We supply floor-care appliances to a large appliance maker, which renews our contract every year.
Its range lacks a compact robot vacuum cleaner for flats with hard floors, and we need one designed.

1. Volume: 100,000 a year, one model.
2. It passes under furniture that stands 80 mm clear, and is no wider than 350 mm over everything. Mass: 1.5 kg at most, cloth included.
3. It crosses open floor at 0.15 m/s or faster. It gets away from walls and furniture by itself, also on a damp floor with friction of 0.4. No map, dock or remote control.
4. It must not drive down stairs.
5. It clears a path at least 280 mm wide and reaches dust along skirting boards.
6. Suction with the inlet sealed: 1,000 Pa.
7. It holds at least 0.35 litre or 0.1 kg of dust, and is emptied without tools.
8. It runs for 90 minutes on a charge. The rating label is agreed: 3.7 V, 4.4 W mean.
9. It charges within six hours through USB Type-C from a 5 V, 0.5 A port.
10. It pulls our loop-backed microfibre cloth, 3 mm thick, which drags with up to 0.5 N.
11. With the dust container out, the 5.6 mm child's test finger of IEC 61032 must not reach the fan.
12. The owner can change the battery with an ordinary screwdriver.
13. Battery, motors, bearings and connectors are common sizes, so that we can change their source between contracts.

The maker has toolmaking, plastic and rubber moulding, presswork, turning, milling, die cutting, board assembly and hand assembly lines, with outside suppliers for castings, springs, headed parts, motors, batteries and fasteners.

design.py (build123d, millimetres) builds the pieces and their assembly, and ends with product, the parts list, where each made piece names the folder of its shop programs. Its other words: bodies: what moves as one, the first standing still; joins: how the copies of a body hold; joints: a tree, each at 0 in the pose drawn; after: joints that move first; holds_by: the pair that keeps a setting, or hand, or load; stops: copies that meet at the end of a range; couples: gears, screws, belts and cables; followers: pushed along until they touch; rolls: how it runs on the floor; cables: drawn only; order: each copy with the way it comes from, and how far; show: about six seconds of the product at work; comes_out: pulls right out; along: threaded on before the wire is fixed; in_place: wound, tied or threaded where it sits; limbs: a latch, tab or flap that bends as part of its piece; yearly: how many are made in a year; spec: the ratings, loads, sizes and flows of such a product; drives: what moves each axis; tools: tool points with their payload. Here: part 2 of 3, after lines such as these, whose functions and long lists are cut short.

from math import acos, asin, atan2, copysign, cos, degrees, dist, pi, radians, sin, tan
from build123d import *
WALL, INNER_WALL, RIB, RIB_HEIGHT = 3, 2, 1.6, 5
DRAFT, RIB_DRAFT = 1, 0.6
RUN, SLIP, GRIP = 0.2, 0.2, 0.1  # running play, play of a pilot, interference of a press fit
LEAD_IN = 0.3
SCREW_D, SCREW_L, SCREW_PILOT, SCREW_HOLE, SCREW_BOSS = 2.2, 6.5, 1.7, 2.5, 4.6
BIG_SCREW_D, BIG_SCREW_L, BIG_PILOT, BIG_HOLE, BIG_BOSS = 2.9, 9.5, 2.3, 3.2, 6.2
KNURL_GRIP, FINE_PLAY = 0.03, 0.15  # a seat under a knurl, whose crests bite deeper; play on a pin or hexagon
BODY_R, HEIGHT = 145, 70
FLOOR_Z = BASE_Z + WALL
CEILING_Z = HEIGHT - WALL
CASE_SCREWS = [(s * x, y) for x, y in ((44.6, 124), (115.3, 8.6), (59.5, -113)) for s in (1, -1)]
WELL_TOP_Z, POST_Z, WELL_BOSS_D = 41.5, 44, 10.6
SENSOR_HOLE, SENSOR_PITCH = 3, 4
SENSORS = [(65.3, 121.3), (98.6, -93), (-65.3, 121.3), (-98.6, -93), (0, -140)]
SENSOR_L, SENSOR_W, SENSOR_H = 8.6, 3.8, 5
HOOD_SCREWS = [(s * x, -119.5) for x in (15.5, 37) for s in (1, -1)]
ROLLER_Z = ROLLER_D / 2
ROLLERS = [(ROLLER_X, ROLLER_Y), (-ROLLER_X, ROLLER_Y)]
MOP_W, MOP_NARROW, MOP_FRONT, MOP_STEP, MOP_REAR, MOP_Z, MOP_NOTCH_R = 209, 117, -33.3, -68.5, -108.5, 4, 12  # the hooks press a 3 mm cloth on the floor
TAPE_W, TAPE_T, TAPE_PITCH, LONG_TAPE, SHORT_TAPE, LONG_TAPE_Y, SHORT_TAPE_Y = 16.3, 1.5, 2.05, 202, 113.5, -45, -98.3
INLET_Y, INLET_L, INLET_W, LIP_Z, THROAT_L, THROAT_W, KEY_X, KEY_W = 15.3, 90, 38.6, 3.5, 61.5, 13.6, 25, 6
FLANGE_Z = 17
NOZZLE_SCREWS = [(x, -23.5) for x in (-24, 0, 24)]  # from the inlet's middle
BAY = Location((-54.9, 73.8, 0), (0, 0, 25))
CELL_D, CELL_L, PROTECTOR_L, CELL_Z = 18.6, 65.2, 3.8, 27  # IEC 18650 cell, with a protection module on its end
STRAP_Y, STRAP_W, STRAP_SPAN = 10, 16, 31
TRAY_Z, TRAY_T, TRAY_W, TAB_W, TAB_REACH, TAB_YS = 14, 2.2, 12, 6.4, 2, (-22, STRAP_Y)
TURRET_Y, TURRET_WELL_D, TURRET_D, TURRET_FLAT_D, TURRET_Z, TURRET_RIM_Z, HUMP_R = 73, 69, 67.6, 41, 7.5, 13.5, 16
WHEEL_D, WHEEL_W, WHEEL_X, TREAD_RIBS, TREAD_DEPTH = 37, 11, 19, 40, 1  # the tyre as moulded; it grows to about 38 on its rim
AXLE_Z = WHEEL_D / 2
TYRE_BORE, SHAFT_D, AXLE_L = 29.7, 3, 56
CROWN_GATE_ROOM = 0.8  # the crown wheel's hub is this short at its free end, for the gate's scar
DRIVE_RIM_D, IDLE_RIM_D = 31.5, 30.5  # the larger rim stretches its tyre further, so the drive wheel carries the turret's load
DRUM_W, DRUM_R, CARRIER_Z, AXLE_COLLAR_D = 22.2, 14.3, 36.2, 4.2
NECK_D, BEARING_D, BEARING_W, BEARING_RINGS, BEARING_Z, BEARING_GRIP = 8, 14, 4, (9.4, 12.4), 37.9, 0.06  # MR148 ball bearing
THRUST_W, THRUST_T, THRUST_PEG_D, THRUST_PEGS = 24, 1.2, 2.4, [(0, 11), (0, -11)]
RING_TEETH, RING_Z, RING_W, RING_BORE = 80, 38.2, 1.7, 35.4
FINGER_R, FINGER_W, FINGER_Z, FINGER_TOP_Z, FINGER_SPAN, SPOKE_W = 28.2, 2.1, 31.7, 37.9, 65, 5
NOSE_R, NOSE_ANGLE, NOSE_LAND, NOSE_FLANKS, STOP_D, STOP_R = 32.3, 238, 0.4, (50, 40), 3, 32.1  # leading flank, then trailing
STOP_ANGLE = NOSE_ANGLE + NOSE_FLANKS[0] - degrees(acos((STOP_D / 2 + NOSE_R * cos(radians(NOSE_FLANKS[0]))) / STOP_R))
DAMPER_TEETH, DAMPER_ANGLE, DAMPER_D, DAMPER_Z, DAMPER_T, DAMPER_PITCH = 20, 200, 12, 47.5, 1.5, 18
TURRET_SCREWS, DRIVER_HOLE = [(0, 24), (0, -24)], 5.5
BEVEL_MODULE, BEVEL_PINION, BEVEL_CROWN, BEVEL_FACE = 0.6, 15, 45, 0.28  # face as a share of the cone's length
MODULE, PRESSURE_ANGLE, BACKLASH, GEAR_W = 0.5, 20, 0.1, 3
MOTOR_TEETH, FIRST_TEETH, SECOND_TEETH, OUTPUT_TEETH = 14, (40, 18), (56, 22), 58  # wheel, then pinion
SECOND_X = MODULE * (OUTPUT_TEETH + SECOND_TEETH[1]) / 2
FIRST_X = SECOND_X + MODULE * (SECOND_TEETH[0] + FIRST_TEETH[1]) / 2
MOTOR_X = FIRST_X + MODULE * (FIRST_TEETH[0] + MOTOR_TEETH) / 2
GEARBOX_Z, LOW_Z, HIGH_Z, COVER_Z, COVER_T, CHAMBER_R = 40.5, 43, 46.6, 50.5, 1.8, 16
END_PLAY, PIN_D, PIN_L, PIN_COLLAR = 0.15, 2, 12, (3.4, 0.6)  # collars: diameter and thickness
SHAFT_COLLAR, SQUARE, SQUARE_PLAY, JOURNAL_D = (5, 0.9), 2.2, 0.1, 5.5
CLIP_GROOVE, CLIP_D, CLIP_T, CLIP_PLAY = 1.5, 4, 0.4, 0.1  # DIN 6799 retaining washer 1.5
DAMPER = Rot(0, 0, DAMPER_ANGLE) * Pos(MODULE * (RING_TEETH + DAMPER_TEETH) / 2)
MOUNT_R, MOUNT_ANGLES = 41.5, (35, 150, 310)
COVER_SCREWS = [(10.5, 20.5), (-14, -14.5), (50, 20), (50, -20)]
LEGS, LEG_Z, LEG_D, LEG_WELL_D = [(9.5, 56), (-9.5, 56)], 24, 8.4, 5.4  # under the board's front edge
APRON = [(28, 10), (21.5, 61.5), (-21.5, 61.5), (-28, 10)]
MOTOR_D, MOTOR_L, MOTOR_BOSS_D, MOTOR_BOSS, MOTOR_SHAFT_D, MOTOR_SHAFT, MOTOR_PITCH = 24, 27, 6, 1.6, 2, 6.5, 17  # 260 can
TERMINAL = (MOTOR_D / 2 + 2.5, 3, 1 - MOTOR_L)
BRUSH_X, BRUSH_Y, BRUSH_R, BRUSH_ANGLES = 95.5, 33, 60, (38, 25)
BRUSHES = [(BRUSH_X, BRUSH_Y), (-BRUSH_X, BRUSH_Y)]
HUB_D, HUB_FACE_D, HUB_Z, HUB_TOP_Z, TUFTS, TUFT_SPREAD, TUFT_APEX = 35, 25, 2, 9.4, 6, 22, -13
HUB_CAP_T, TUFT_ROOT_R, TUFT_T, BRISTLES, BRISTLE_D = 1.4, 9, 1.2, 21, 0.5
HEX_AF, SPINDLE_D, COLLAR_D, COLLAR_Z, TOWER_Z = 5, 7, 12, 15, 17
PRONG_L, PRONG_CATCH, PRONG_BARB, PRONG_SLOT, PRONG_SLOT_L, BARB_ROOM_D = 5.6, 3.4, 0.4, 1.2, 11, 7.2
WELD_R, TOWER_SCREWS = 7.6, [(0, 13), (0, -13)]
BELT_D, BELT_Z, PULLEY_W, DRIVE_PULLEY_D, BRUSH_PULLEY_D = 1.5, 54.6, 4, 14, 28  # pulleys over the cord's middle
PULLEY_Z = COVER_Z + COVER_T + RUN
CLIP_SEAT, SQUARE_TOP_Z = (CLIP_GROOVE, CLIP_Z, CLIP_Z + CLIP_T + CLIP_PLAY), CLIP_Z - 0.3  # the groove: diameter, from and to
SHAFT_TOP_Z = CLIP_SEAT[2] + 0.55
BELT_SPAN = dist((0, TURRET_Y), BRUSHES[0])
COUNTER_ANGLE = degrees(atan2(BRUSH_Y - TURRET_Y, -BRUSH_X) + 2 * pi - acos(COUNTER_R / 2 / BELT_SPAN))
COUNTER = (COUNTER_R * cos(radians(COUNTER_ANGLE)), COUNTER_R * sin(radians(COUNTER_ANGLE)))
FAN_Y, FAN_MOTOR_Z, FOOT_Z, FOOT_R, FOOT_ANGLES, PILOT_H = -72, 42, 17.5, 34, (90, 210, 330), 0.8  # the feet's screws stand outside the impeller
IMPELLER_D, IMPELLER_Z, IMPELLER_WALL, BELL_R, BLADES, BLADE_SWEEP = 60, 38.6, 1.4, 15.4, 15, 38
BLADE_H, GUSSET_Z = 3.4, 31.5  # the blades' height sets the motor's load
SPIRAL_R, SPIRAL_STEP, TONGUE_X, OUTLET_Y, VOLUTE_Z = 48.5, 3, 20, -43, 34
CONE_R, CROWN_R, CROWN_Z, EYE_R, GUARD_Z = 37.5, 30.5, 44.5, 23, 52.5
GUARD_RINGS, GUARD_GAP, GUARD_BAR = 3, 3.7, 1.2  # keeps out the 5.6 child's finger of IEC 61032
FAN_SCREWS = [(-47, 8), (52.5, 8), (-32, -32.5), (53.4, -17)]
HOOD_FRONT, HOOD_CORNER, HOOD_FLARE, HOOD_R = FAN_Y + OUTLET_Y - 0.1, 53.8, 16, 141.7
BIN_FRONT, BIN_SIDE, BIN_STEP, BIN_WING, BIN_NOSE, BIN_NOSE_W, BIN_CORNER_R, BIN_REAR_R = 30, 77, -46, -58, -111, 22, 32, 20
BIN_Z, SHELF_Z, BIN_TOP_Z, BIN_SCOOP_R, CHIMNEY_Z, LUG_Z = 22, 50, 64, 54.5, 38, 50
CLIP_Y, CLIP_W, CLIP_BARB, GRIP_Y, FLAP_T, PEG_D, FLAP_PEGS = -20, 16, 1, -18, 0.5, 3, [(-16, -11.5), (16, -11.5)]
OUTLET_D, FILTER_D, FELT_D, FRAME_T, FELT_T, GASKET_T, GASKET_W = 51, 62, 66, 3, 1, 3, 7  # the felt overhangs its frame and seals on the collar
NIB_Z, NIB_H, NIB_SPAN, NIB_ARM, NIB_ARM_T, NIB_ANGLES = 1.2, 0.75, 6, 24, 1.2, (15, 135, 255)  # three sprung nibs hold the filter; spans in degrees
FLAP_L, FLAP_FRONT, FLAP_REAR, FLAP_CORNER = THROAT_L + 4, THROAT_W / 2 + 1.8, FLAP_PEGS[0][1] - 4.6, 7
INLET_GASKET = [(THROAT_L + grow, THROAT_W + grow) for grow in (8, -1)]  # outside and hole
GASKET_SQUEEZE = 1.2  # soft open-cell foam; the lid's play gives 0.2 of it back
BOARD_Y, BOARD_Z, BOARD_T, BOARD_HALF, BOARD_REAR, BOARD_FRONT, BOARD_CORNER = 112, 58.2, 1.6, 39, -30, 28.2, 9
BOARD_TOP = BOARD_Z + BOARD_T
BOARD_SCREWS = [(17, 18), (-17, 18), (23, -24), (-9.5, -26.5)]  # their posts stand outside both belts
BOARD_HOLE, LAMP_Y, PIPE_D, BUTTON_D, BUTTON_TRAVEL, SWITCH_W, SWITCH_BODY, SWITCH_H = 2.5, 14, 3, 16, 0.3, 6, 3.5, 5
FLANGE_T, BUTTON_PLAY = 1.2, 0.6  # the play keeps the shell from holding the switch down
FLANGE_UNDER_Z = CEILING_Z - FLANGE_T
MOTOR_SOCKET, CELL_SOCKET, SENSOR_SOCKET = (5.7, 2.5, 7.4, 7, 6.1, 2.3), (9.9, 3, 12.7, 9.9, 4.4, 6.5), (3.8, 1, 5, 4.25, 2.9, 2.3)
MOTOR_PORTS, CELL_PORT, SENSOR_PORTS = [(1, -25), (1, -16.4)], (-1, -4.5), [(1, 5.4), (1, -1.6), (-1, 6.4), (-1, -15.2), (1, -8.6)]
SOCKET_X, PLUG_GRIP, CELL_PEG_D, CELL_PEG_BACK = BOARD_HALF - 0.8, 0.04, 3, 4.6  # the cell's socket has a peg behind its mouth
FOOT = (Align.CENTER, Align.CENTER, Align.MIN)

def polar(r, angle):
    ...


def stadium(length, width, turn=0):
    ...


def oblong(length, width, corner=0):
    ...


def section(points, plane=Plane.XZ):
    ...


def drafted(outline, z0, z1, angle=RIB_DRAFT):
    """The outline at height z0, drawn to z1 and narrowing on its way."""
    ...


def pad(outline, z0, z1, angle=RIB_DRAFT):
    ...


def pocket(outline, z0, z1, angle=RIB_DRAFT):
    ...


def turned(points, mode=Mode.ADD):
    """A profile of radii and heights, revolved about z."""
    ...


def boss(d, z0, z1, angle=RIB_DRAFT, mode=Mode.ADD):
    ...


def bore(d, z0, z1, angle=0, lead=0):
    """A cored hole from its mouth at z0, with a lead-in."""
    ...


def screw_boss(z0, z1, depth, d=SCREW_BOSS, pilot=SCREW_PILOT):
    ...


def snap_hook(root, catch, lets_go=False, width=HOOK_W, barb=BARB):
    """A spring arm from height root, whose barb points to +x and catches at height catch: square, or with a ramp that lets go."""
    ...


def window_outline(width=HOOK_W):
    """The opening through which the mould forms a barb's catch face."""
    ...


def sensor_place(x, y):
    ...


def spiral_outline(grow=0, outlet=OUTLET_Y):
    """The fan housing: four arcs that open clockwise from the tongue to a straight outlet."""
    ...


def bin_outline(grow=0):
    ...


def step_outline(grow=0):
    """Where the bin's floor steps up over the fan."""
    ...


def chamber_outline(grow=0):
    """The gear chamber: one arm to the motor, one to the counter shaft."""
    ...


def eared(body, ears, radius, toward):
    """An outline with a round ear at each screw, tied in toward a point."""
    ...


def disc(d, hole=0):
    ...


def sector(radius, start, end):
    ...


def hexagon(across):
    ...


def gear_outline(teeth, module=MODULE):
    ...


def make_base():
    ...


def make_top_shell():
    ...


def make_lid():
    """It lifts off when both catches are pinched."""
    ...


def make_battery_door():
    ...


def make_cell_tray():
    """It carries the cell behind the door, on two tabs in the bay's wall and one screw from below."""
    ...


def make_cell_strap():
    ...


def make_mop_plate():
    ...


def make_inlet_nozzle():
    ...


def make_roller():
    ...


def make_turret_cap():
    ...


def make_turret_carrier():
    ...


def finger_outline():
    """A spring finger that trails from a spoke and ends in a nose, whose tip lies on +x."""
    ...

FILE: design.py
def make_thrust_plate():
    """It carries the swivel's bearing, the ring that turns the damper, and the finger that stops the turret straight ahead.

    The drive always turns the turret anticlockwise, with 0.039 N m at its rated torque. The finger holds 0.032 N m on the post."""
    top, root = CARRIER_Z + THRUST_T, MODULE * (RING_TEETH / 2 - 1.5)
    with BuildPart() as plate:
        turned([(0, CARRIER_Z), (root, CARRIER_Z), (root, RING_Z), (RING_BORE / 2, RING_Z), (RING_BORE / 2, top), (BEARING_RINGS[0] / 2 + 0.3, top), (BEARING_RINGS[0] / 2 + 0.3, BEARING_Z), (0, BEARING_Z)])
        add(drafted(oblong(THRUST_W, TURRET_D), CARRIER_Z, RING_Z, 0), mode=Mode.INTERSECT)
        pad(gear_outline(RING_TEETH) - disc(RING_BORE), RING_Z, RING_Z + RING_W, 0)
        finger = Rot(0, 0, NOSE_ANGLE) * finger_outline()
        pad(finger, CARRIER_Z, FINGER_TOP_Z, 0)
        pad(finger - disc(2 * FINGER_R - FINGER_W), CARRIER_Z, FINGER_Z)
        pad(finger & disc(MODULE * (RING_TEETH + 3)), CARRIER_Z, RING_Z, 0)
        bore(NECK_D + SLIP, CARRIER_Z, BEARING_Z)
        with Locations(*THRUST_PEGS):
            bore(THRUST_PEG_D + SQUARE_PLAY, CARRIER_Z, top, lead=LEAD_IN)
    return plate.part


def make_tyre():
    r, pitch = WHEEL_D / 2, 360 / TREAD_RIBS
    with BuildPart() as tyre:
        with BuildSketch():
            Polygon(*[polar(radius, (k + share) * pitch) for k in range(TREAD_RIBS) for radius, share in ((r - TREAD_DEPTH, -0.35), (r, -0.2), (r, 0.2), (r - TREAD_DEPTH, 0.35))], align=None)
            Circle(TYRE_BORE / 2, mode=Mode.SUBTRACT)
        extrude(amount=WHEEL_W / 2, both=True)
    return tyre.part


def wheel_hub(rim_d, bore_d):
    """A rim and a hub on a central web; the rim is crowned so that the tyre stays on."""
    half, r = WHEEL_W / 2, rim_d / 2
    side = [(0, half + 0.25), (3.2, half + 0.25), (3.3, 0.9), (r - 1.8, 0.9), (r - 1.7, half), (r - 0.1, half)]
    with BuildPart() as hub:
        turned([*side, (r, 0), *[(x, -z) for x, z in side[::-1]]])
        bore(bore_d, half + 0.25, -half - 0.25, lead=LEAD_IN)
    return hub.part


def make_drive_hub():
    return wheel_hub(DRIVE_RIM_D, SHAFT_D - KNURL_GRIP)


def make_idle_hub():
    return wheel_hub(IDLE_RIM_D, SHAFT_D + RUN)


def collared_shaft(d, z0, z1, collar_d, collar_z, collar_t, pointed=True):
    """A pin with a headed collar, which is the stop of what is pressed on or of the pin itself."""
    r, point = d / 2, d / 10
    end = [(r, z1 - point), (r - point, z1)] if pointed else [(r, z1)]
    turned([(0, z0), (r - point, z0), (r, z0 + point), (r, collar_z), (collar_d / 2, collar_z), (collar_d / 2, collar_z + collar_t), (r, collar_z + collar_t), *end, (0, z1)])


def square_end(foot):
    """A square that passes through the plain bearings and takes gear and pulley, and above it the groove of their clip."""
    r, (groove, low, high) = SQUARE / 2, CLIP_SEAT
    pad(oblong(SQUARE, SQUARE) & disc(SHAFT_D), foot, SQUARE_TOP_Z, 0)
    turned([(0, SQUARE_TOP_Z), (r, SQUARE_TOP_Z), (r, low), (groove / 2, low), (groove / 2, high), (r, high), (r, SHAFT_TOP_Z - 0.2), (r - 0.2, SHAFT_TOP_Z), (0, SHAFT_TOP_Z)])


def square_hole(mouth, far):
    across = SQUARE + SQUARE_PLAY
    pocket(oblong(across, across), mouth, far, 0)
    pocket(oblong(across + 2 * LEAD_IN, across + 2 * LEAD_IN), mouth, mouth + LEAD_IN, 45)


# The bevel pair's cones meet where the axle crosses the swivel axis.
PINION_R, CROWN_WHEEL_R = BEVEL_MODULE * BEVEL_PINION / 2, BEVEL_MODULE * BEVEL_CROWN / 2
PINION_Z, CROWN_HUB_R = AXLE_Z + CROWN_WHEEL_R * (1 - BEVEL_FACE), 3.2
CROWN_BACK, CROWN_END, COUNTER_SHAFT_Z = PINION_R + 2.4, DRUM_W / 2 - 0.05, GEARBOX_Z - 1.5
MAIN_COLLAR_Z = CARRIER_Z - INNER_WALL - 0.1 - SHAFT_COLLAR[1]  # the collar takes the bevel pair's thrust to the carrier's roof
COUNTER_COLLAR_Z, PIN_COLLAR_Z = LOW_Z - SHAFT_COLLAR[1], LOW_Z - END_PLAY - PIN_COLLAR[1]
HUB_X = WHEEL_X - WHEEL_W / 2 - 0.25


def make_axle():
    with BuildPart() as axle:
        collared_shaft(SHAFT_D, -AXLE_L / 2, AXLE_L / 2, AXLE_COLLAR_D, CROWN_END, HUB_X - CROWN_END)
    return axle.part


def make_main_shaft():
    with BuildPart() as shaft:
        collared_shaft(SHAFT_D, PINION_Z, LOW_Z - END_PLAY, SHAFT_COLLAR[0], MAIN_COLLAR_Z, SHAFT_COLLAR[1], pointed=False)
        square_end(LOW_Z - END_PLAY)
    return shaft.part


def make_counter_shaft():
    r, collar = SHAFT_D / 2, SHAFT_COLLAR[0] / 2
    with BuildPart() as shaft:
        turned([(0, COUNTER_SHAFT_Z), (r - LEAD_IN, COUNTER_SHAFT_Z), (r, COUNTER_SHAFT_Z + LEAD_IN), (r, COUNTER_COLLAR_Z), (collar, COUNTER_COLLAR_Z), (collar, LOW_Z), (0, LOW_Z)])
        square_end(LOW_Z)
    return shaft.part


def make_gear_pin():
    with BuildPart() as pin:
        collared_shaft(PIN_D, GEARBOX_Z, GEARBOX_Z + PIN_L, PIN_COLLAR[0], PIN_COLLAR_Z, PIN_COLLAR[1])
    return pin.part


def make_turret_pinion():
    small, top = 1 - BEVEL_FACE, MAIN_COLLAR_Z - AXLE_Z
    with BuildPart() as pinion:
        loft([Pos(0, 0, CROWN_WHEEL_R * k) * gear_outline(BEVEL_PINION, BEVEL_MODULE).scale(k) for k in (small, 1)], ruled=True)
        boss(6.4, CROWN_WHEEL_R, top, 0)
        bore(SHAFT_D - KNURL_GRIP, top, CROWN_WHEEL_R * small, lead=LEAD_IN)
    return pinion.part


def crown_tooth():
    """A straight-flanked tooth that tapers toward the cone's apex."""
    slope, cone = tan(radians(PRESSURE_ANGLE)), Vector(CROWN_WHEEL_R, 0, PINION_R)
    half, high, deep = pi * BEVEL_MODULE / 4 - BACKLASH / 4, 0.9 * BEVEL_MODULE, 1.5 * BEVEL_MODULE
    flank = [(high * slope - half, -high), (half - high * slope, -high), (half + deep * slope, deep), (-half - deep * slope, deep)]
    with BuildPart() as tooth:
        loft([section([(u * k, v * k) for u, v in flank], Plane(cone * k, x_dir=(0, 1, 0), z_dir=cone)) for k in (1 - BEVEL_FACE - 0.05, 1.05)], ruled=True)
    return tooth.part


def make_crown_wheel():
    small, end, free = 1 - BEVEL_FACE, CROWN_END, CROWN_GATE_ROOM - CROWN_END
    root, back = PINION_R + 1.25 * BEVEL_MODULE, CROWN_BACK
    with BuildPart() as crown:
        with PolarLocations(0, BEVEL_CROWN):
            add(crown_tooth())
        turned([(CROWN_WHEEL_R * small, root * small), (CROWN_WHEEL_R, root), (CROWN_WHEEL_R, back), (CROWN_WHEEL_R * small, back)])
        add(drafted(disc(2 * CROWN_WHEEL_R, 2 * CROWN_WHEEL_R * small), 0, back, 0), mode=Mode.INTERSECT)
        turned([(0, free), (3, free), (CROWN_HUB_R, back - 2), (CROWN_WHEEL_R * small, back - 2), (CROWN_WHEEL_R * small, back), (CROWN_HUB_R, back), (3.1, end), (0, end)])
        bore(SHAFT_D - KNURL_GRIP, end, 0, lead=LEAD_IN)
        bore(SHAFT_D + 0.5, -end, 0, RIB_DRAFT)
    return crown.part


# ---- Gearbox
def cover_ears(body):
    return eared(body, COVER_SCREWS, 3.4, lambda ear: (max(ear[0], 0), 0))


def make_gearbox_housing():
    floor, seat = GEARBOX_Z + INNER_WALL, LOW_Z - END_PLAY
    mounts = [polar(MOUNT_R, a) for a in MOUNT_ANGLES]
    with BuildPart() as housing:
        pad(eared(disc(TURRET_WELL_D + 2 * INNER_WALL - 0.6), mounts, 4.2, lambda ear: (0, 0)), GEARBOX_Z, floor, 2 * DRAFT)
        pad(cover_ears(chamber_outline(INNER_WALL + 0.5)), GEARBOX_Z, floor, 2 * DRAFT)
        pad(chamber_outline(INNER_WALL + 0.2), floor, COVER_Z, 1.5 * DRAFT)
        pocket(chamber_outline(), COVER_Z, floor, 1.5 * DRAFT)
        with Locations(*COVER_SCREWS):
            screw_boss(floor, COVER_Z, 7.5)
        with Locations(*mounts):
            bore(BIG_HOLE, GEARBOX_Z, floor)
        # Spigot in the well, seat of the turret's bearing, and the post that the finger stops on
        spigot = TURRET_WELL_D / 2 - 0.5
        turned([(spigot - RIB, GEARBOX_Z), (spigot, GEARBOX_Z), (spigot, GEARBOX_Z - 1.2), (spigot - 0.5, GEARBOX_Z - 1.8), (spigot - RIB, GEARBOX_Z - 1.8)])
        boss(BEARING_D + 2 * INNER_WALL, seat, BEARING_Z + 0.1, DRAFT)
        ring, shoulder = (BEARING_D - BEARING_GRIP) / 2, BEARING_Z + BEARING_W
        turned([(0, BEARING_Z), (ring + LEAD_IN, BEARING_Z), (ring, BEARING_Z + 1.2), (ring, shoulder), (0, shoulder)], Mode.SUBTRACT)
        bore(BEARING_RINGS[1], shoulder, seat, 2 * DRAFT)
        with PolarLocations(STOP_R, 1, STOP_ANGLE):
            boss(STOP_D + 0.06, GEARBOX_Z, CARRIER_Z - 0.2, DRAFT)
        # The damper's seat, and the hole through which a driver reaches each screw of the turret's cap in turn
        with Locations(DAMPER):
            with GridLocations(0, DAMPER_PITCH, 1, 2):
                screw_boss(floor, DAMPER_Z, 5.8)
            bore(DAMPER_D + SLIP, floor, GEARBOX_Z, DRAFT, LEAD_IN)
        with Locations(TURRET_SCREWS[1]):
            bore(DRIVER_HOLE, floor, GEARBOX_Z)
        # Seats of the pins, the counter shaft and the motor
        with Locations((SECOND_X, 0), (FIRST_X, 0)):
            bore(PIN_COLLAR[0] + 2 * SLIP, floor, PIN_COLLAR_Z)
            bore(PIN_D - KNURL_GRIP, PIN_COLLAR_Z, GEARBOX_Z, lead=0.2)
        with Locations(COUNTER):
            boss(6, GEARBOX_Z, COUNTER_SHAFT_Z, 0)
            bore(SHAFT_COLLAR[0] + 3 * RUN, floor, COUNTER_COLLAR_Z - END_PLAY)
            bore(SHAFT_D + FINE_PLAY, COUNTER_COLLAR_Z - END_PLAY, COUNTER_SHAFT_Z, lead=LEAD_IN)
        with Locations((MOTOR_X, 0)):
            bore(MOTOR_BOSS_D + FINE_PLAY, GEARBOX_Z, floor, lead=LEAD_IN)
            with GridLocations(0, MOTOR_PITCH, 1, 2):
                bore(2.3, GEARBOX_Z, floor)
    return housing.part


def apron_outline():
    with BuildSketch() as outline:
        Polygon(*APRON, align=None)
        fillet(outline.vertices(), 4)
    return outline.sketch


def make_gearbox_cover():
    top = COVER_Z + COVER_T
    with BuildPart() as cover:
        pad(cover_ears(chamber_outline(INNER_WALL)), COVER_Z, top, 0)
        pad(apron_outline(), COVER_Z, top, 0)
        # Pilot lip all round the chamber
        add(drafted(chamber_outline(-SLIP), COVER_Z, COVER_Z - 0.7, 0) - drafted(chamber_outline(-SLIP - 1.2), COVER_Z, COVER_Z - 0.7, 0))
        with Locations(*[(x, y + BOARD_Y - TURRET_Y) for x, y in BOARD_SCREWS]):
            screw_boss(top, BOARD_Z, 5.9)
        # Hollow legs that take a push on the button or the charging plug down to the base
        with Locations(*LEGS):
            boss(LEG_D, COVER_Z, LEG_Z)
            bore(LEG_WELL_D, top, LEG_Z + INNER_WALL, RIB_DRAFT)
            bore(SCREW_HOLE, LEG_Z, LEG_Z + INNER_WALL)
        with Locations((0, 0), COUNTER):
            bore(JOURNAL_D + FINE_PLAY, COVER_Z, top, lead=LEAD_IN)
        with Locations((SECOND_X, 0), (FIRST_X, 0)):
            bore(PIN_D + FINE_PLAY, COVER_Z, top, lead=LEAD_IN)
        with Locations(*COVER_SCREWS):
            bore(SCREW_HOLE, COVER_Z, top)
    return cover.part


GEAR_STACK, STEP = COVER_Z - END_PLAY - LOW_Z, HIGH_Z - LOW_Z


def make_motor_pinion():
    """It is pressed on until the shaft meets the floor of its bore."""
    depth = GEARBOX_Z + MOTOR_SHAFT - LOW_Z
    with BuildPart() as pinion:
        extrude(gear_outline(MOTOR_TEETH), STEP - 0.2)
        boss(4.6, STEP - 0.2, depth + 1.2, 0)
        bore(MOTOR_SHAFT_D - KNURL_GRIP, 0, depth, lead=LEAD_IN)
    return pinion.part


def toothed_wheel(teeth, hub_d):
    """A spur wheel from z = 0, its web thinned between rim and hub."""
    extrude(gear_outline(teeth), GEAR_W)
    for z0, z1 in ((0, 0.6), (GEAR_W, GEAR_W - 0.6)):
        pocket(disc(MODULE * teeth - 4.5, hub_d), z0, z1, 0)


def cluster_gear(wheel, pinion):
    with BuildPart() as gear:
        toothed_wheel(wheel, MODULE * pinion + 1.6)
        extrude(Pos(0, 0, GEAR_W) * gear_outline(pinion), GEAR_STACK - GEAR_W)
        bore(PIN_D + FINE_PLAY, 0, GEAR_STACK, lead=LEAD_IN)
    return gear.part


def make_first_gear():
    return cluster_gear(*FIRST_TEETH)


def make_second_gear():
    wheel, pinion = SECOND_TEETH
    with BuildPart() as gear:
        toothed_wheel(wheel, MODULE * pinion + 1.6)
        extrude(gear_outline(pinion), -STEP)
        boss(5, GEAR_W, GEAR_STACK - STEP, 0)
        bore(PIN_D + FINE_PLAY, -STEP, GEAR_STACK - STEP, lead=LEAD_IN)
    return gear.part


def make_output_gear():
    """It slips on its shaft's square; its hub runs in the cover and carries the pulley."""
    r, top = JOURNAL_D / 2, PULLEY_Z - LOW_Z
    with BuildPart() as gear:
        toothed_wheel(OUTPUT_TEETH, BEARING_D + 1)
        boss(7, GEAR_W, GEAR_STACK)
        turned([(0, GEAR_STACK), (r, GEAR_STACK), (r, top - 0.2), (r - 0.2, top), (0, top)])
        square_hole(0, top)
    return gear.part


# ---- Brush drives
def pulley_rim(pitch_d):
    """The outer profile of a pulley for round cord, from its lower flange to its upper one."""
    r, half = pitch_d / 2, PULLEY_W / 2
    side = [(r + 1.2, half), (r + 1.2, 1.2), (r - BELT_D / 2, 0.55)]
    return [(x, -z) for x, z in side] + side[::-1]


def make_drive_pulley():
    half, foot = PULLEY_W / 2, PULLEY_Z - BELT_Z
    with BuildPart() as pulley:
        turned([(0, foot), (3.2, foot), (3.2, -0.9), (4.8, -0.9), (4.8, -half), *pulley_rim(DRIVE_PULLEY_D), (4.8, half), (4.8, 0.9), (3.2, 0.9), (3.2, half), (0, half)])
        square_hole(foot, half)
    return pulley.part


SPINDLE_TOP = PULLEY_Z - 1


def hex_socket(mouth, far):
    """Takes a spindle's end, whose barbs spring out in the room behind the hexagon."""
    pocket(hexagon(HEX_AF + FINE_PLAY), mouth, far, 0)
    bore(BARB_ROOM_D, far, mouth + copysign(PRONG_CATCH, far - mouth))


def make_brush_pulley():
    half, foot, inside = PULLEY_W / 2, SPINDLE_TOP - BELT_Z, BRUSH_PULLEY_D / 2 - 2.5
    with BuildPart() as pulley:
        turned([(0, foot), (4.8, foot), (4.8, -0.8), (inside, -0.8), (inside, -half), *pulley_rim(BRUSH_PULLEY_D), (inside, half), (inside, 0.8), (4.8, 0.8), (4.8, half), (0, half)])
        with PolarLocations((inside + 4.8) / 2, 6):
            bore(4.4, -half, half)
        hex_socket(foot, half)
    return pulley.part


def spindle_end():
    """A hexagon on z = 0 with a barb on two flats: 25 degrees to go on, 35 to come off."""
    flat = HEX_AF / 2
    crest = PRONG_CATCH + PRONG_BARB / tan(radians(35))
    side = [(flat - LEAD_IN, PRONG_CATCH - LEAD_IN), (flat, PRONG_CATCH), (flat + PRONG_BARB, crest), (flat + PRONG_BARB, crest + 0.15), (flat - LEAD_IN, PRONG_L)]
    with BuildPart() as end:
        extrude(hexagon(HEX_AF), PRONG_L)
        chamfer(end.edges().group_by(Axis.Z)[-1], LEAD_IN)
        extrude(section(side + [(-y, z) for y, z in side[::-1]], Plane.YZ), 1.2, both=True)
    return end.part


def spindle_slot(width, z0, z1):
    """Right through along x, with draft from the middle."""
    with BuildPart() as slot:
        with BuildSketch(Plane.YZ):
            SlotCenterToCenter(z1 - z0 - width, width, rotation=90)
        extrude(amount=SPINDLE_D, both=True, taper=-DRAFT)
    return Pos(0, 0, (z0 + z1) / 2) * slot.part


def make_brush_spindle():
    r, foot, top, middle = SPINDLE_D / 2, HUB_TOP_Z - PRONG_L, SPINDLE_TOP + PRONG_L, (COLLAR_Z + SPINDLE_TOP - 4) / 2
    with BuildPart() as spindle:
        turned([(0, HUB_TOP_Z), (r - 0.2, HUB_TOP_Z), (r, HUB_TOP_Z + LEAD_IN), (r, COLLAR_Z), (COLLAR_D / 2, COLLAR_Z + 0.03), (COLLAR_D / 2, TOWER_Z - END_PLAY - 0.03), (r, TOWER_Z - END_PLAY),
                (r, SPINDLE_TOP - LEAD_IN), (r - 0.2, SPINDLE_TOP), (0, SPINDLE_TOP)])
        with Locations(Pos(0, 0, SPINDLE_TOP), Location((0, 0, HUB_TOP_Z), (180, 0, 0))):
            add(spindle_end())
        # Slots that make two prongs of each end, and coring between them
        for width, z0, z1 in ((PRONG_SLOT, foot - 1, foot + PRONG_SLOT_L), (PRONG_SLOT, top - PRONG_SLOT_L, top + 1), (2.4, TOWER_Z + 0.5, middle - 1), (2.4, middle + 1, top - PRONG_SLOT_L - 2)):
            add(spindle_slot(width, z0, z1), mode=Mode.SUBTRACT)
    return spindle.part


def make_brush_tower():
    top, flange, skirt, r = SPINDLE_TOP - 0.5, TOWER_Z + INNER_WALL, COLLAR_D / 2 + 0.3 + SLIP, (SPINDLE_D + RUN) / 2
    with BuildPart() as tower:
        pad(stadium(2 * TOWER_SCREWS[0][1] + 7, 8, 90), TOWER_Z, flange, 0)
        turned([(skirt + LEAD_IN, FLOOR_Z + 1), (skirt + 1.6, FLOOR_Z + 1), (skirt + 1.7, TOWER_Z), (skirt + 1.7, flange), (r + 2.7, flange), (r + 1.9, top), (0, top), (0, TOWER_Z), (skirt, TOWER_Z), (skirt, FLOOR_Z + 1 + LEAD_IN)])
        bore(2 * r + 1.6, TOWER_Z, top - 3, DRAFT)
        bore(2 * r, top - 3, top, lead=0.2)
        with Locations(*TOWER_SCREWS):
            bore(SCREW_HOLE, TOWER_Z, flange)
    return tower.part


def tuft_root(outer, grow=0):
    """The flat wedge in which a tuft's filaments are fused."""
    half = lambda r: (r - TUFT_APEX) * tan(radians(TUFT_SPREAD / 2)) + 0.2 + grow
    inner = TUFT_ROOT_R - grow
    return section([(inner, -half(inner)), (outer, -half(outer)), (outer, half(outer)), (inner, half(inner))], Plane.XY)


def hub_radius(z):
    return (HUB_FACE_D + (HUB_D - HUB_FACE_D) * (z - HUB_Z) / (HUB_TOP_Z - 1 - HUB_Z)) / 2


def weld_ridge():
    """The energy director of the ultrasonic weld between cap and hub."""
    joint = HUB_Z + HUB_CAP_T
    return [(WELD_R - 0.4, joint), (WELD_R + 0.4, joint), (WELD_R, joint + 0.4)]


def make_brush_hub():
    joint, web = HUB_Z + HUB_CAP_T, HUB_Z + HUB_CAP_T + TUFT_T + 2
    with BuildPart() as hub:
        turned([(0, joint + 1), (6.5, joint + 1), (6.5, joint), (hub_radius(joint), joint), (HUB_D / 2, HUB_TOP_Z - 1), (HUB_D / 2, HUB_TOP_Z), (HUB_D / 2 - 1.6, HUB_TOP_Z), (hub_radius(web) - 2, web), (4.8, web), (4.8, HUB_TOP_Z), (0, HUB_TOP_Z)])
        with PolarLocations(0, TUFTS):
            pocket(tuft_root(HUB_D / 2, 0.02), joint, joint + TUFT_T, 0)
            pocket(tuft_root(TUFT_ROOT_R + 1.5, 0.02), joint, joint + TUFT_T + 0.7, 0)
        turned(weld_ridge(), Mode.SUBTRACT)
        hex_socket(HUB_TOP_Z, joint)
    return hub.part


def make_brush_cap():
    joint = HUB_Z + HUB_CAP_T
    with BuildPart() as cap:
        turned([(0, HUB_Z), (HUB_FACE_D / 2, HUB_Z), (hub_radius(joint), joint - 0.5), (hub_radius(joint), joint), (6.4, joint), (6.4, joint + 0.6), (6.1, joint + 0.9), (5, joint + 0.9), (5, joint), (0, joint)])
        turned(weld_ridge())
    return cap.part


# ---- Fan
def make_motor_mount():
    deck, top = FOOT_Z + INNER_WALL, FAN_MOTOR_Z + INNER_WALL
    feet, arms = [polar(FOOT_R, a) for a in FOOT_ANGLES], [Rot(0, 0, a) * Pos(FOOT_R / 2) for a in FOOT_ANGLES]
    with BuildPart() as mount:
        # Three gusseted feet, each with a pilot for its boss
        with Locations(*arms):
            pad(oblong(FOOT_R, RIB - 0.2), deck, GUSSET_Z + 1)
        turned([(0, deck), (FOOT_R - 3.5, deck), (FOOT_R - 3.5, deck + 0.8), (MOTOR_D / 2, GUSSET_Z), (0, GUSSET_Z)], Mode.INTERSECT)
        with Locations(*arms):
            pad(stadium(FOOT_R + 7.4, 7.4), FOOT_Z, deck, 0)
        with Locations(*feet):
            boss(7.4, FOOT_Z, FOOT_Z - PILOT_H, 0)
            bore(SCREW_BOSS + FINE_PLAY, FOOT_Z - PILOT_H, FOOT_Z, lead=LEAD_IN)
            bore(SCREW_HOLE, FOOT_Z, deck)
        boss(MOTOR_D + 4.4, FOOT_Z, top)
        bore(MOTOR_D + 0.9, FOOT_Z, FAN_MOTOR_Z, RIB_DRAFT, LEAD_IN)
        bore(MOTOR_BOSS_D + FINE_PLAY, FAN_MOTOR_Z, top, lead=LEAD_IN)
        with GridLocations(0, MOTOR_PITCH, 1, 2):
            bore(2.3, FAN_MOTOR_Z, top)
        with GridLocations(MOTOR_PITCH, 0, 2, 1):
            bore(4, FAN_MOTOR_Z, top)  # cooling holes
    return mount.part


def blade_outline():
    """A blade that curves back against the clockwise turn."""
    root, tip = BELL_R + IMPELLER_WALL / 2, IMPELLER_D / 2 + 1
    with BuildSketch() as outline:
        with BuildLine() as camber:
            ThreePointArc(polar(root, 0), polar((root + tip) / 2, 0.62 * BLADE_SWEEP), polar(tip, BLADE_SWEEP))
        SlotArc(camber.edges()[0], IMPELLER_WALL)
    return outline.sketch


def make_impeller():
    """Open blades stand on a full back plate and run close under the cover. The shaft stops on the floor of the bore."""
    r, plate, dome, end = IMPELLER_D / 2, IMPELLER_Z + IMPELLER_WALL, FAN_MOTOR_Z + 4.4, FAN_MOTOR_Z + MOTOR_SHAFT
    bell, hub, tips = BELL_R + IMPELLER_WALL, FAN_MOTOR_Z + INNER_WALL + 0.3, plate + BLADE_H
    with BuildPart() as impeller:
        with PolarLocations(0, BLADES):
            pad(blade_outline(), plate, tips)
        turned([(BELL_R + 0.4, plate), (r, plate), (r - 0.1, tips), (BELL_R + 0.4, tips)], Mode.INTERSECT)
        turned([(0, hub), (2.6, hub), (2.6, dome), (BELL_R - 3, dome), (BELL_R - 0.2, dome - 2.4), (BELL_R, IMPELLER_Z), (r, IMPELLER_Z), (r, plate), (bell, plate), (bell - 0.2, dome - 1.8),
                (BELL_R - 2.4, dome + IMPELLER_WALL), (3, dome + IMPELLER_WALL), (2.2, end + 1.1), (0, end + 1.1)])
        bore(MOTOR_SHAFT_D - KNURL_GRIP, hub, end, lead=LEAD_IN)
    return impeller.part


def make_fan_cover():
    top, crown, seal = VOLUTE_Z + INNER_WALL, CROWN_Z + INNER_WALL, SHELF_Z - GASKET_T + GASKET_SQUEEZE
    bead, collar = (OUTLET_D + GASKET_W) / 2, OUTLET_D / 2 - 0.5
    with BuildPart() as cover:
        pad(eared(spiral_outline(INNER_WALL), FAN_SCREWS, 3.4, lambda ear: (0, ear[1]) if ear[0] > 0 else (0, 0)), VOLUTE_Z, top, 0)
        turned([(0, top), (CONE_R + 1, top), (CROWN_R + 1, crown), (bead + 1, crown), (bead + 1, seal), (bead - 1, seal), (bead - 1, crown), (collar, crown), (collar - 0.1, GUARD_Z - 0.5), (collar - 0.6, GUARD_Z), (0, GUARD_Z)])
        turned([(0, VOLUTE_Z), (CONE_R, VOLUTE_Z), (CROWN_R, CROWN_Z), (EYE_R + 0.1, CROWN_Z), (EYE_R, GUARD_Z - INNER_WALL), (EYE_R, GUARD_Z), (0, GUARD_Z)], Mode.SUBTRACT)
        # Finger guard across the eye
        with PolarLocations(0, 3, 0, 180):
            pad(oblong(2 * EYE_R + 1, RIB), GUARD_Z - INNER_WALL, GUARD_Z, 0)
        for k in range(GUARD_RINGS):
            outer = 2 * (EYE_R - GUARD_GAP - k * (GUARD_GAP + GUARD_BAR))
            pad(disc(outer, outer - 2 * GUARD_BAR), GUARD_Z - INNER_WALL, GUARD_Z, 0)
        boss(9.2, GUARD_Z - INNER_WALL, GUARD_Z, 0)
        with Locations(*FAN_SCREWS):
            bore(SCREW_HOLE, VOLUTE_Z, top)
        with Locations(*FAN_SCREWS[:2]):
            bore(SCREW_BOSS + FINE_PLAY, VOLUTE_Z, VOLUTE_Z + PILOT_H)
    return cover.part

def hood_outline(inset=0):
    """The exhaust chamber over both grilles, stepping round the rear sensor."""
    reach, notch = 40, SENSOR_L / 2 + 4 + inset
    half = [(notch, HOOD_FRONT - reach), (HOOD_CORNER - inset + reach * tan(radians(HOOD_FLARE)), HOOD_FRONT - reach), (HOOD_CORNER - 0.75 * inset, HOOD_FRONT - inset)]
    bend = SENSORS[4][1] + 6 + inset
    return section([*half, *[(-x, y) for x, y in half[::-1]], (-notch, bend), (notch, bend)], Plane.XY)


def hood_body(top):
    return drafted(hood_outline(), FLOOR_Z, top) & drafted(disc(2 * HOOD_R + 0.6), FLOOR_Z, top)


def make_exhaust_hood():
    top = VOLUTE_Z + INNER_WALL
    with BuildPart() as hood:
        add(hood_body(top))
        pocket(hood_outline(INNER_WALL - 0.2), FLOOR_Z, VOLUTE_Z)
        outlet = SPIRAL_R + SPIRAL_STEP / 2
        pocket(Pos((TONGUE_X + outlet) / 2, HOOD_FRONT) * oblong(outlet - TONGUE_X, 6), FLOOR_Z, VOLUTE_Z)
        with Locations(*HOOD_SCREWS):
            screw_boss(VOLUTE_Z, FLOOR_Z, 6.5, SCREW_BOSS + 1.4)
            bore(2.8, top, FLOOR_Z + 8, RIB_DRAFT)
    return hood.part


# ---- Bin
BIN_CLIPS = [Location((s * (BIN_SIDE + 1), CLIP_Y, 0), (0, 0, 90 + 90 * s)) for s in (1, -1)]


def bin_room():
    """What the dust can fill."""
    return drafted(bin_outline(-INNER_WALL), BIN_TOP_Z, BIN_Z + INNER_WALL, DRAFT) - drafted(step_outline(INNER_WALL), BIN_Z, SHELF_Z + INNER_WALL, DRAFT)


def filter_windows(outer=FILTER_D / 2 + SLIP):
    """The slits in the shelf through which the mould forms the lugs over the filter's nibs; the fan's gasket seals them."""
    with BuildSketch() as outline:
        for angle in NIB_ANGLES:
            add(sector(outer, angle - 1, angle + NIB_ARM - 1.5))
        Circle(FILTER_D / 2 + SLIP - 1, mode=Mode.SUBTRACT)
    return outline.sketch


def make_bin():
    floor, shelf, wall = BIN_Z + INNER_WALL, SHELF_Z + INNER_WALL, 2 * INNER_WALL
    neck, head = PEG_D / 2 + GRIP, CHIMNEY_Z + FLAP_T + 0.05
    with BuildPart() as tub:
        pad(bin_outline(), BIN_TOP_Z, BIN_Z, DRAFT)
        pocket(step_outline(), BIN_Z, SHELF_Z, DRAFT)
        add(bin_room(), mode=Mode.SUBTRACT)
        # Chimney over the inlet, with the flap's headed pegs
        with Locations((0, INLET_Y)):
            pad(stadium(THROAT_L + wall, THROAT_W + wall), floor, CHIMNEY_Z)
            with Locations(*FLAP_PEGS):
                boss(6.4, floor, CHIMNEY_Z)
                turned([(0, CHIMNEY_Z), (neck, CHIMNEY_Z), (neck, head), (neck + 0.22, head + 0.15), (neck + 0.22, head + 0.6), (neck - 0.5, head + 2), (0, head + 2)])
                bore(2.8, BIN_Z, CHIMNEY_Z - INNER_WALL, RIB_DRAFT)
            pocket(stadium(THROAT_L, THROAT_W), BIN_Z, CHIMNEY_Z)
        # Outlet over the fan, with the filter's collar
        with Locations((0, FAN_Y)):
            boss(FILTER_D + 2 * SLIP + 2 * RIB, shelf, shelf + FRAME_T, 0)
            bore(FILTER_D + 2 * SLIP, shelf + FRAME_T, shelf, lead=LEAD_IN)
            pocket(filter_windows(), SHELF_Z, shelf, 0)
            seat, reach, catch = FILTER_D / 2 + SLIP, NIB_H - 0.1, shelf + NIB_Z + 0.1
            lug = section([(seat, catch), (seat - reach, catch + reach), (seat - reach, catch + reach + 0.25), (seat, shelf + FRAME_T), (seat + 1, shelf + FRAME_T), (seat + 1, catch)])
            for angle in NIB_ANGLES:
                add(Rot(0, 0, angle - 1) * revolve(lug, Axis.Z, NIB_ARM - 0.5, mode=Mode.PRIVATE))
            bore(OUTLET_D, SHELF_Z, shelf, lead=LEAD_IN)
        with Locations(*BIN_CLIPS):
            pad(Pos(1.1) * oblong(2, CLIP_W + 2), BIN_TOP_Z, LUG_Z)
    return tub.part


def make_bin_cover():
    top, lip = BIN_TOP_Z + INNER_WALL, -INNER_WALL - SLIP
    with BuildPart() as cover:
        pad(bin_outline(), BIN_TOP_Z, top, 0)
        add(drafted(bin_outline(lip), BIN_TOP_Z, BIN_TOP_Z - 2.5, 5) - drafted(bin_outline(lip - RIB), BIN_TOP_Z, BIN_TOP_Z - 2.5, 0))
        # Two finger hollows to lift the bin by
        with Locations((-16, GRIP_Y), (16, GRIP_Y)):
            pad(oblong(22, 26, 7), BIN_TOP_Z, BIN_TOP_Z - 9, 3)
            pocket(oblong(18.6, 22.6, 5.3), top, BIN_TOP_Z - 7.2, 3)
        # Pegs that keep the filter in its collar
        with Locations((0, FAN_Y)):
            with PolarLocations((FILTER_D + OUTLET_D) / 4, 3, 90):
                boss(3, BIN_TOP_Z, SHELF_Z + INNER_WALL + FRAME_T + FELT_T - 0.15)
        # Clips with square barbs, which carry the full bin and let go only when their tips are pulled outward
        with Locations(*BIN_CLIPS):
            pad(Pos(0.6) * oblong(4, CLIP_W + 4), BIN_TOP_Z, top, 0)
            add(snap_hook(BIN_TOP_Z, LUG_Z, width=CLIP_W, barb=CLIP_BARB))
            pocket(window_outline(CLIP_W), top, LUG_Z)
    return cover.part


def make_filter_frame():
    """It clicks in under three lugs of the bin's collar, and is pushed out through the outlet."""
    r = FILTER_D / 2
    outer = r + 0.05 - NIB_H
    inner, slot = outer - NIB_ARM_T, disc(2 * (outer - NIB_ARM_T - 1))
    nib = section([(inner, 0), (outer, 0), (outer + NIB_H, NIB_Z - 0.2), (outer + NIB_H, NIB_Z + 0.15), (outer, NIB_Z + 0.15 + NIB_H), (inner, NIB_Z + 0.15 + NIB_H)])
    with BuildPart() as frame:
        extrude(disc(FILTER_D, OUTLET_D + 2), FRAME_T)
        chamfer(frame.edges().group_by(Axis.Z)[0].sort_by(SortBy.LENGTH)[-1], LEAD_IN)
        with Locations(*[Rot(0, 0, angle) for angle in NIB_ANGLES]):
            pocket(sector(r + 1, -2.5, NIB_ARM) - slot, 0, FRAME_T, 0)
            pad(sector(outer, 0, NIB_ARM) - disc(2 * inner), 0, FRAME_T, 0)
            add(revolve(nib, Axis.Z, NIB_SPAN, mode=Mode.PRIVATE))
        with PolarLocations(0, 3, 0, 180):
            pad(oblong(OUTLET_D + 4, RIB), FRAME_T - RIB, FRAME_T, 0)
        boss(9, FRAME_T - RIB, FRAME_T, 0)
    return frame.part


def make_filter_felt():
    with BuildPart() as felt:
        extrude(disc(FELT_D), FELT_T)
    return felt.part


def make_inlet_flap():
    with BuildPart() as flap:
        with BuildSketch():
            with Locations((0, (FLAP_REAR + FLAP_FRONT) / 2)):
                RectangleRounded(FLAP_L, FLAP_FRONT - FLAP_REAR, FLAP_CORNER)
            with Locations(*FLAP_PEGS):
                Circle(PEG_D / 2, mode=Mode.SUBTRACT)
        extrude(amount=FLAP_T)
    return flap.part


def make_inlet_gasket():
    with BuildPart() as gasket:
        with BuildSketch():
            SlotOverall(*INLET_GASKET[0])
            SlotOverall(*INLET_GASKET[1], mode=Mode.SUBTRACT)
        extrude(amount=GASKET_T)
    return gasket.part


def make_fan_gasket():
    with BuildPart() as gasket:
        extrude(disc(OUTLET_D + 2 * GASKET_W, OUTLET_D), GASKET_T)
    return gasket.part


# ---- Controls
def make_board():
    with BuildPart() as board:
        with BuildSketch():
            Polygon(*board_corners(), align=None)
            with Locations(*BOARD_SCREWS):
                Circle(BOARD_HOLE / 2, mode=Mode.SUBTRACT)
            with Locations((CELL_PORT[0] * (SOCKET_X - CELL_PEG_BACK), CELL_PORT[1])):
                Circle(CELL_PEG_D / 2, mode=Mode.SUBTRACT)
        extrude(amount=BOARD_T)
    return board.part


def board_corners():
    half = [(BOARD_HALF, BOARD_REAR), (BOARD_HALF, BOARD_FRONT - 2 * BOARD_CORNER), (BOARD_HALF - 2 * BOARD_CORNER, BOARD_FRONT - 1), (BOARD_CORNER, BOARD_FRONT)]
    return half + [(-x, y) for x, y in half[::-1]]


def make_button():
    r, foot, flange = BUTTON_D / 2, BOARD_TOP + SWITCH_H, FLANGE_UNDER_Z - BUTTON_PLAY
    with BuildPart() as button:
        turned([(0, foot), (1.5, foot), (1.6, HEIGHT - 1.8), (r - 1.5, HEIGHT - 1.8), (r - 1.4, flange), (r + 1.5, flange), (r + 1.5, flange + FLANGE_T), (r, flange + FLANGE_T), (r - 0.05, HEIGHT - 0.5), (r - 0.5, HEIGHT), (0, HEIGHT)])
    return button.part


def make_light_pipe():
    r, foot = (PIPE_D - GRIP) / 2, BOARD_TOP + 1.8
    with BuildPart() as pipe:
        turned([(0, foot), (r - 0.1, foot), (r, FLANGE_UNDER_Z), (r + 1.2, FLANGE_UNDER_Z), (r + 1.2, CEILING_Z), (r, CEILING_Z), (r, HEIGHT - LEAD_IN), (r - LEAD_IN, HEIGHT), (0, HEIGHT)])
    return pipe.part


# ---- Bought parts
def make_motor_case():
    with BuildPart() as case:
        boss(MOTOR_D, 0, -MOTOR_L, 0)
        fillet(case.edges().filter_by(GeomType.CIRCLE), 0.8)
        boss(MOTOR_BOSS_D, 0, MOTOR_BOSS, 0)
        boss(9, -MOTOR_L, -MOTOR_L - MOTOR_BOSS, 0)
        with Locations(*[(TERMINAL[0] - 2, s * TERMINAL[1], TERMINAL[2]) for s in (1, -1)]):
            Box(4, 1.8, 0.4)
        with GridLocations(0, MOTOR_PITCH, 1, 2):
            bore(2, 0, -3)
        bore(MOTOR_D - 7, -4, 2 - MOTOR_L)
        bore(MOTOR_SHAFT_D + 0.04, MOTOR_BOSS, -MOTOR_L - MOTOR_BOSS)
    return case.part


def make_motor_rotor():
    """The shaft's tail is open, for the anvil when pinion or impeller is pressed on."""
    with BuildPart() as rotor:
        boss(MOTOR_SHAFT_D, -MOTOR_L - MOTOR_BOSS, MOTOR_SHAFT, 0)
        boss(4, 2.1 - MOTOR_L, -4.1, 0)
        boss(MOTOR_D - 8, 8 - MOTOR_L, -6, 0)
    return rotor.part


def make_bearing_outer():  # with balls and shields
    bore_r, ring, outer = BEARING_RINGS[0] / 2 + 0.02, BEARING_RINGS[1] / 2, BEARING_D / 2
    side = [(bore_r, 0.2), (ring, 0.2), (ring, 0), (outer - 0.15, 0), (outer, 0.15)]
    with BuildPart() as bearing:
        turned([*side, *[(r, BEARING_W - z) for r, z in side[::-1]]])
    return bearing.part


def make_bearing_inner():
    with BuildPart() as ring:
        extrude(disc(BEARING_RINGS[0], NECK_D), BEARING_W)
    return ring.part


def make_damper_case():
    with BuildPart() as case:
        boss(DAMPER_D, GEARBOX_Z + 0.2, DAMPER_Z + DAMPER_T, 0)
        pad(stadium(DAMPER_PITCH + 5, 5, 90), DAMPER_Z, DAMPER_Z + DAMPER_T, 0)
        bore(SHAFT_D + 0.04, GEARBOX_Z, DAMPER_Z - 1)
        with GridLocations(0, DAMPER_PITCH, 1, 2):
            bore(SCREW_HOLE, DAMPER_Z, DAMPER_Z + DAMPER_T)
    return case.part


def make_damper_gear():
    with BuildPart() as gear:
        pad(gear_outline(DAMPER_TEETH), RING_Z + 0.3, GEARBOX_Z, 0)
        boss(SHAFT_D, GEARBOX_Z, DAMPER_Z - 1.1, 0)
    return gear.part


def make_shaft_clip():
    with BuildPart() as clip:
        extrude(disc(CLIP_D, CLIP_GROOVE) - Pos(CLIP_D / 2) * oblong(CLIP_D, 0.85 * CLIP_GROOVE), CLIP_T)
    return clip.part


def screw(d, length, head_d, head_h, pointed=True):
    """A cross-recessed pan head, bearing on z = 0."""
    tip = [(0.1 * d, -length), (d / 2, 0.8 * d - length)] if pointed else [(d / 2 - 0.2, -length), (d / 2, 0.2 - length)]
    with BuildPart() as part:
        turned([(0, -length), *tip, (d / 2, 0), (head_d / 2, 0), (head_d / 2, 0.55 * head_h), (head_d / 3, head_h), (0, head_h)])
        with PolarLocations(0, 2, 0, 180):
            pocket(oblong(0.55 * head_d, 0.22 * d), head_h, 0.35 * head_h, 0)
    return part.part


def make_hook_tape(length):
    columns, rows, depth = round(length / TAPE_PITCH), round(TAPE_W / TAPE_PITCH), 0.12 * TAPE_PITCH
    xs, ys = ([size * (k / count - 0.5) for k in range(count + 1)] for size, count in ((length, columns), (TAPE_W, rows)))
    facets = [[(x, y, TAPE_T) for x, y in ((xs[0], ys[0]), (xs[-1], ys[0]), (xs[-1], ys[-1]), (xs[0], ys[-1]))]]
    facets += [[*[(x, y, 0) for x in xs], (xs[-1], y, TAPE_T), (xs[0], y, TAPE_T)] for y in (ys[0], ys[-1])]
    facets += [[*[(x, y, 0) for y in ys], (x, ys[-1], TAPE_T), (x, ys[0], TAPE_T)] for x in (xs[0], xs[-1])]
    for x0, x1 in zip(xs, xs[1:]):
        for y0, y1 in zip(ys, ys[1:]):
            mesh = [(x0, y0, 0), (x1, y0, 0), (x1, y1, 0), (x0, y1, 0)]
            facets += [[mesh[k], mesh[k - 1], ((x0 + x1) / 2, (y0 + y1) / 2, depth)] for k in range(4)]
    return Solid(Shell([Face(Wire.make_polygon(facet)) for facet in facets]))


def make_tuft():
    joint, start = HUB_Z + HUB_CAP_T, HUB_FACE_D / 2 + 2
    with BuildPart() as tuft:
        pad(tuft_root(start + 1), joint, joint + TUFT_T, 0)
        pad(tuft_root(TUFT_ROOT_R + 1.5), joint, joint + TUFT_T + 0.7, 0)
        strands = []
        for k in range(BRISTLES):
            angle = TUFT_SPREAD * (k / (BRISTLES - 1) - 0.5) * 0.96
            root = Vector(start, (start - TUFT_APEX) * tan(radians(angle)), joint + TUFT_T * (0.27 + 0.46 * (k % 2)))
            end = Vector(TUFT_APEX, 0, BRISTLE_D / 2 + 0.05 + 0.6 * (k % 2)) + Vector(polar(BRUSH_R - TUFT_APEX, angle))
            strands.append(Solid.make_cylinder(BRISTLE_D / 2, (end - root).length, Plane(root, z_dir=end - root)))
        add(strands)
    return tuft.part


def make_belt():  # as fitted, stretched by 7 %
    small, large = DRIVE_PULLEY_D / 2, BRUSH_PULLEY_D / 2
    wrap = degrees(acos((small - large) / BELT_SPAN))
    with BuildPart() as belt:
        with BuildLine() as path:
            near = CenterArc((0, 0), small, wrap, 360 - 2 * wrap)
            far = CenterArc((BELT_SPAN, 0), large, -wrap, 2 * wrap)
            Line(near @ 1, far @ 0)
            Line(far @ 1, near @ 0)
        with BuildSketch(Plane(path.wire() @ 0, z_dir=path.wire() % 0)):
            Circle(BELT_D / 2)
        sweep(path=path.wire())
    return belt.part


def make_cell():
    with BuildPart() as cell:
        Cylinder(CELL_D / 2, CELL_L, align=FOOT)
        fillet(cell.edges().filter_by(GeomType.CIRCLE), 0.8)
    return cell.part


def make_protection_module():
    with BuildPart() as module:
        Cylinder(CELL_D / 2 - 0.8, PROTECTOR_L, align=FOOT)
        chamfer(module.edges().sort_by(Axis.Z)[-1], 0.5)
    return module.part


def make_sensor():
    with BuildPart() as sensor:
        Box(SENSOR_L, SENSOR_W, SENSOR_H, align=FOOT)
        with GridLocations(SENSOR_PITCH, 0, 2, 1):
            turned([(0, 0), (1.4, 0), (1.4, -1.2), (0.9, -2), (0, -2.3)])
    return sensor.part


def make_socket(width, pitch, length, depth, height, out):
    """A shrouded header whose mouth is at x = 0 and faces +x, with the slot for the plug's key."""
    with BuildPart() as socket:
        Box(depth, length, height, align=(Align.MAX, Align.CENTER, Align.MIN))
        with Locations((0, 0, height / 2)):
            Box(1.5 * depth, width, 0.64 * height, mode=Mode.SUBTRACT)
        with Locations((0, 0, height)):
            Box(depth, pitch, height, mode=Mode.SUBTRACT)
    return socket.part


def make_plug(width, pitch, length, depth, height, out):
    with BuildPart() as plug:
        with Locations((out, 0, height / 2)):
            Box(0.75 * depth + out, width + PLUG_GRIP, 0.64 * height, align=(Align.MAX, Align.CENTER, Align.CENTER))
        with Locations((0, 0, height / 2)):
            Box(depth / 2 - 0.2, pitch - 0.2, height / 2 - 0.1, align=(Align.MAX, Align.CENTER, Align.MIN))
    return plug.part


def make_usb_socket():  # USB Type-C receptacle, 8.94 x 3.16 shell
    with BuildPart() as socket:
        with BuildSketch(Plane.XZ):
            RectangleRounded(8.94, 3.2, 1.2)
        extrude(amount=6.8)
        with BuildSketch(Plane.XZ):
            SlotOverall(8.34, 2.56)
            Rectangle(6.7, 0.7, mode=Mode.SUBTRACT)
        extrude(amount=6.2, mode=Mode.SUBTRACT)
    return socket.part


def make_switch_body():
    with BuildPart() as body:
        Box(SWITCH_W, SWITCH_W, SWITCH_BODY, align=FOOT)
        bore(3.6, SWITCH_BODY, SWITCH_BODY - 2 - BUTTON_TRAVEL)
    return body.part


def make_switch_plunger():
    with BuildPart() as plunger:
        boss(3.5, SWITCH_BODY - 2, SWITCH_H, 0)
    return plunger.part


# ---- Places
def meshed(angle, teeth, other, direction):
    """How far a gear of other teeth is turned to mesh with one turned by angle, from which it lies in that direction."""
    return direction + 180 - 180 / other + (direction - angle) * teeth / other


def port(side, y):
    return Location((side * SOCKET_X, BOARD_Y + y, BOARD_TOP), (0, 0, 90 - 90 * side))


def toward(start, end, z):
    return Location((*start, z), (0, 0, degrees(atan2(end[1] - start[1], end[0] - start[0]))))


DRIVE, FAN, INLET = Pos(0, TURRET_Y), Pos(0, FAN_Y), Pos(0, INLET_Y)
AXLE, BOARD, UPWARD = DRIVE * Pos(0, 0, AXLE_Z), Pos(0, BOARD_Y), Rot(180, 0, 0)
ALONG_X = Rot(0, 90, 0)
COUNTER_AT = (COUNTER[0], TURRET_Y + COUNTER[1])
SECOND_ANGLE = meshed(0, OUTPUT_TEETH, SECOND_TEETH[1], 0)
FIRST_ANGLE = meshed(SECOND_ANGLE, SECOND_TEETH[0], FIRST_TEETH[1], 0)
MOTOR_ANGLE = meshed(FIRST_ANGLE, FIRST_TEETH[0], MOTOR_TEETH, 0)
BRUSH_PLACES = [Location((*at, 0), (0, 0, angle)) for at, angle in zip(BRUSHES, BRUSH_ANGLES)]
GEAR_PINS = [DRIVE * Pos(x) for x in (FIRST_X, SECOND_X)]
SHAFTS = [DRIVE, Location((*COUNTER_AT, 0), (0, 0, meshed(0, OUTPUT_TEETH, OUTPUT_TEETH, COUNTER_ANGLE)))]
PACK = BAY * Pos(0, -(CELL_L + PROTECTOR_L) / 2, CELL_Z) * Rot(-90, 0, 0)
PACK_PORT = BAY * Plane((0, (CELL_L + PROTECTOR_L) / 2, CELL_Z + 5), x_dir=(0, 0, 1), z_dir=(0, 1, 0)).location
DRIVE_MOTOR, FAN_MOTOR = DRIVE * Pos(MOTOR_X, 0, GEARBOX_Z), FAN * Pos(0, 0, FAN_MOTOR_Z)

if __name__ == "__main__":
    small_screw, big_screw, motor_screw = screw(SCREW_D, SCREW_L, 4.2, 1.8), screw(BIG_SCREW_D, BIG_SCREW_L, 5.5, 2.4), screw(2, 4, 4, 1.6, False)
    roller, tyre, output_gear, drive_pulley, pin, clip = make_roller(), make_tyre(), make_output_gear(), make_drive_pulley(), make_gear_pin(), make_shaft_clip()
    spindle, tower, brush_pulley, belt = make_brush_spindle(), make_brush_tower(), make_brush_pulley(), make_belt()
    brush_hub, brush_cap, tuft, sensor = make_brush_hub(), make_brush_cap(), make_tuft(), make_sensor()
    motor_socket, motor_plug = make_socket(*MOTOR_SOCKET), make_plug(*MOTOR_SOCKET)
    cell_socket, cell_plug = make_socket(*CELL_SOCKET), make_plug(*CELL_SOCKET)
    sensor_socket, sensor_plug = make_socket(*SENSOR_SOCKET), make_plug(*SENSOR_SOCKET)
    assembly = Compound(children=[
        Pos() * make_base(),  # Base-1
        Pos() * make_top_shell(),  # Top shell-1
        Pos() * make_lid(),  # Lid-1
        Pos() * make_mop_plate(),  # Mop plate-1
        Pos(0, LONG_TAPE_Y, MOP_Z - TAPE_T) * make_hook_tape(LONG_TAPE),  # Long hook tape-1
        Pos(0, SHORT_TAPE_Y, MOP_Z - TAPE_T) * make_hook_tape(SHORT_TAPE),  # Short hook tape-1
        *[Pos(*at, WELL_TOP_Z) * UPWARD * big_screw for at in CASE_SCREWS],  # Case screw
        *[Pos(*at, ROLLER_Z) * ALONG_X * roller for at in ROLLERS],  # Roller
        *[sensor_place(*at) * Pos(0, 0, FLOOR_Z) * sensor for at in SENSORS],  # Cliff sensor
        INLET * make_inlet_nozzle(),  # Inlet nozzle-1
        *[INLET * Pos(*at, FLANGE_Z + INNER_WALL) * small_screw for at in NOZZLE_SCREWS],  # Nozzle screw
        BAY * make_battery_door(),  # Battery door-1
        BAY * make_cell_tray(),  # Cell tray-1
        BAY * Pos(-STRAP_SPAN / 2, STRAP_Y, TRAY_Z) * UPWARD * small_screw,  # Tray screw-1
        PACK * make_cell(),  # Cell-1
        PACK * Pos(0, 0, CELL_L) * make_protection_module(),  # Protection module-1
        BAY * Pos(0, STRAP_Y, CELL_Z) * make_cell_strap(),  # Cell strap-1
        *[BAY * Pos(s * STRAP_SPAN / 2, STRAP_Y, CELL_Z + INNER_WALL) * small_screw for s in (1, -1)],  # Strap screw
        DRIVE * make_turret_cap(),  # Turret cap-1
        DRIVE * make_turret_carrier(),  # Turret carrier-1
        *[DRIVE * Pos(*at, AXLE_Z + INNER_WALL + 1) * small_screw for at in TURRET_SCREWS],  # Turret screw
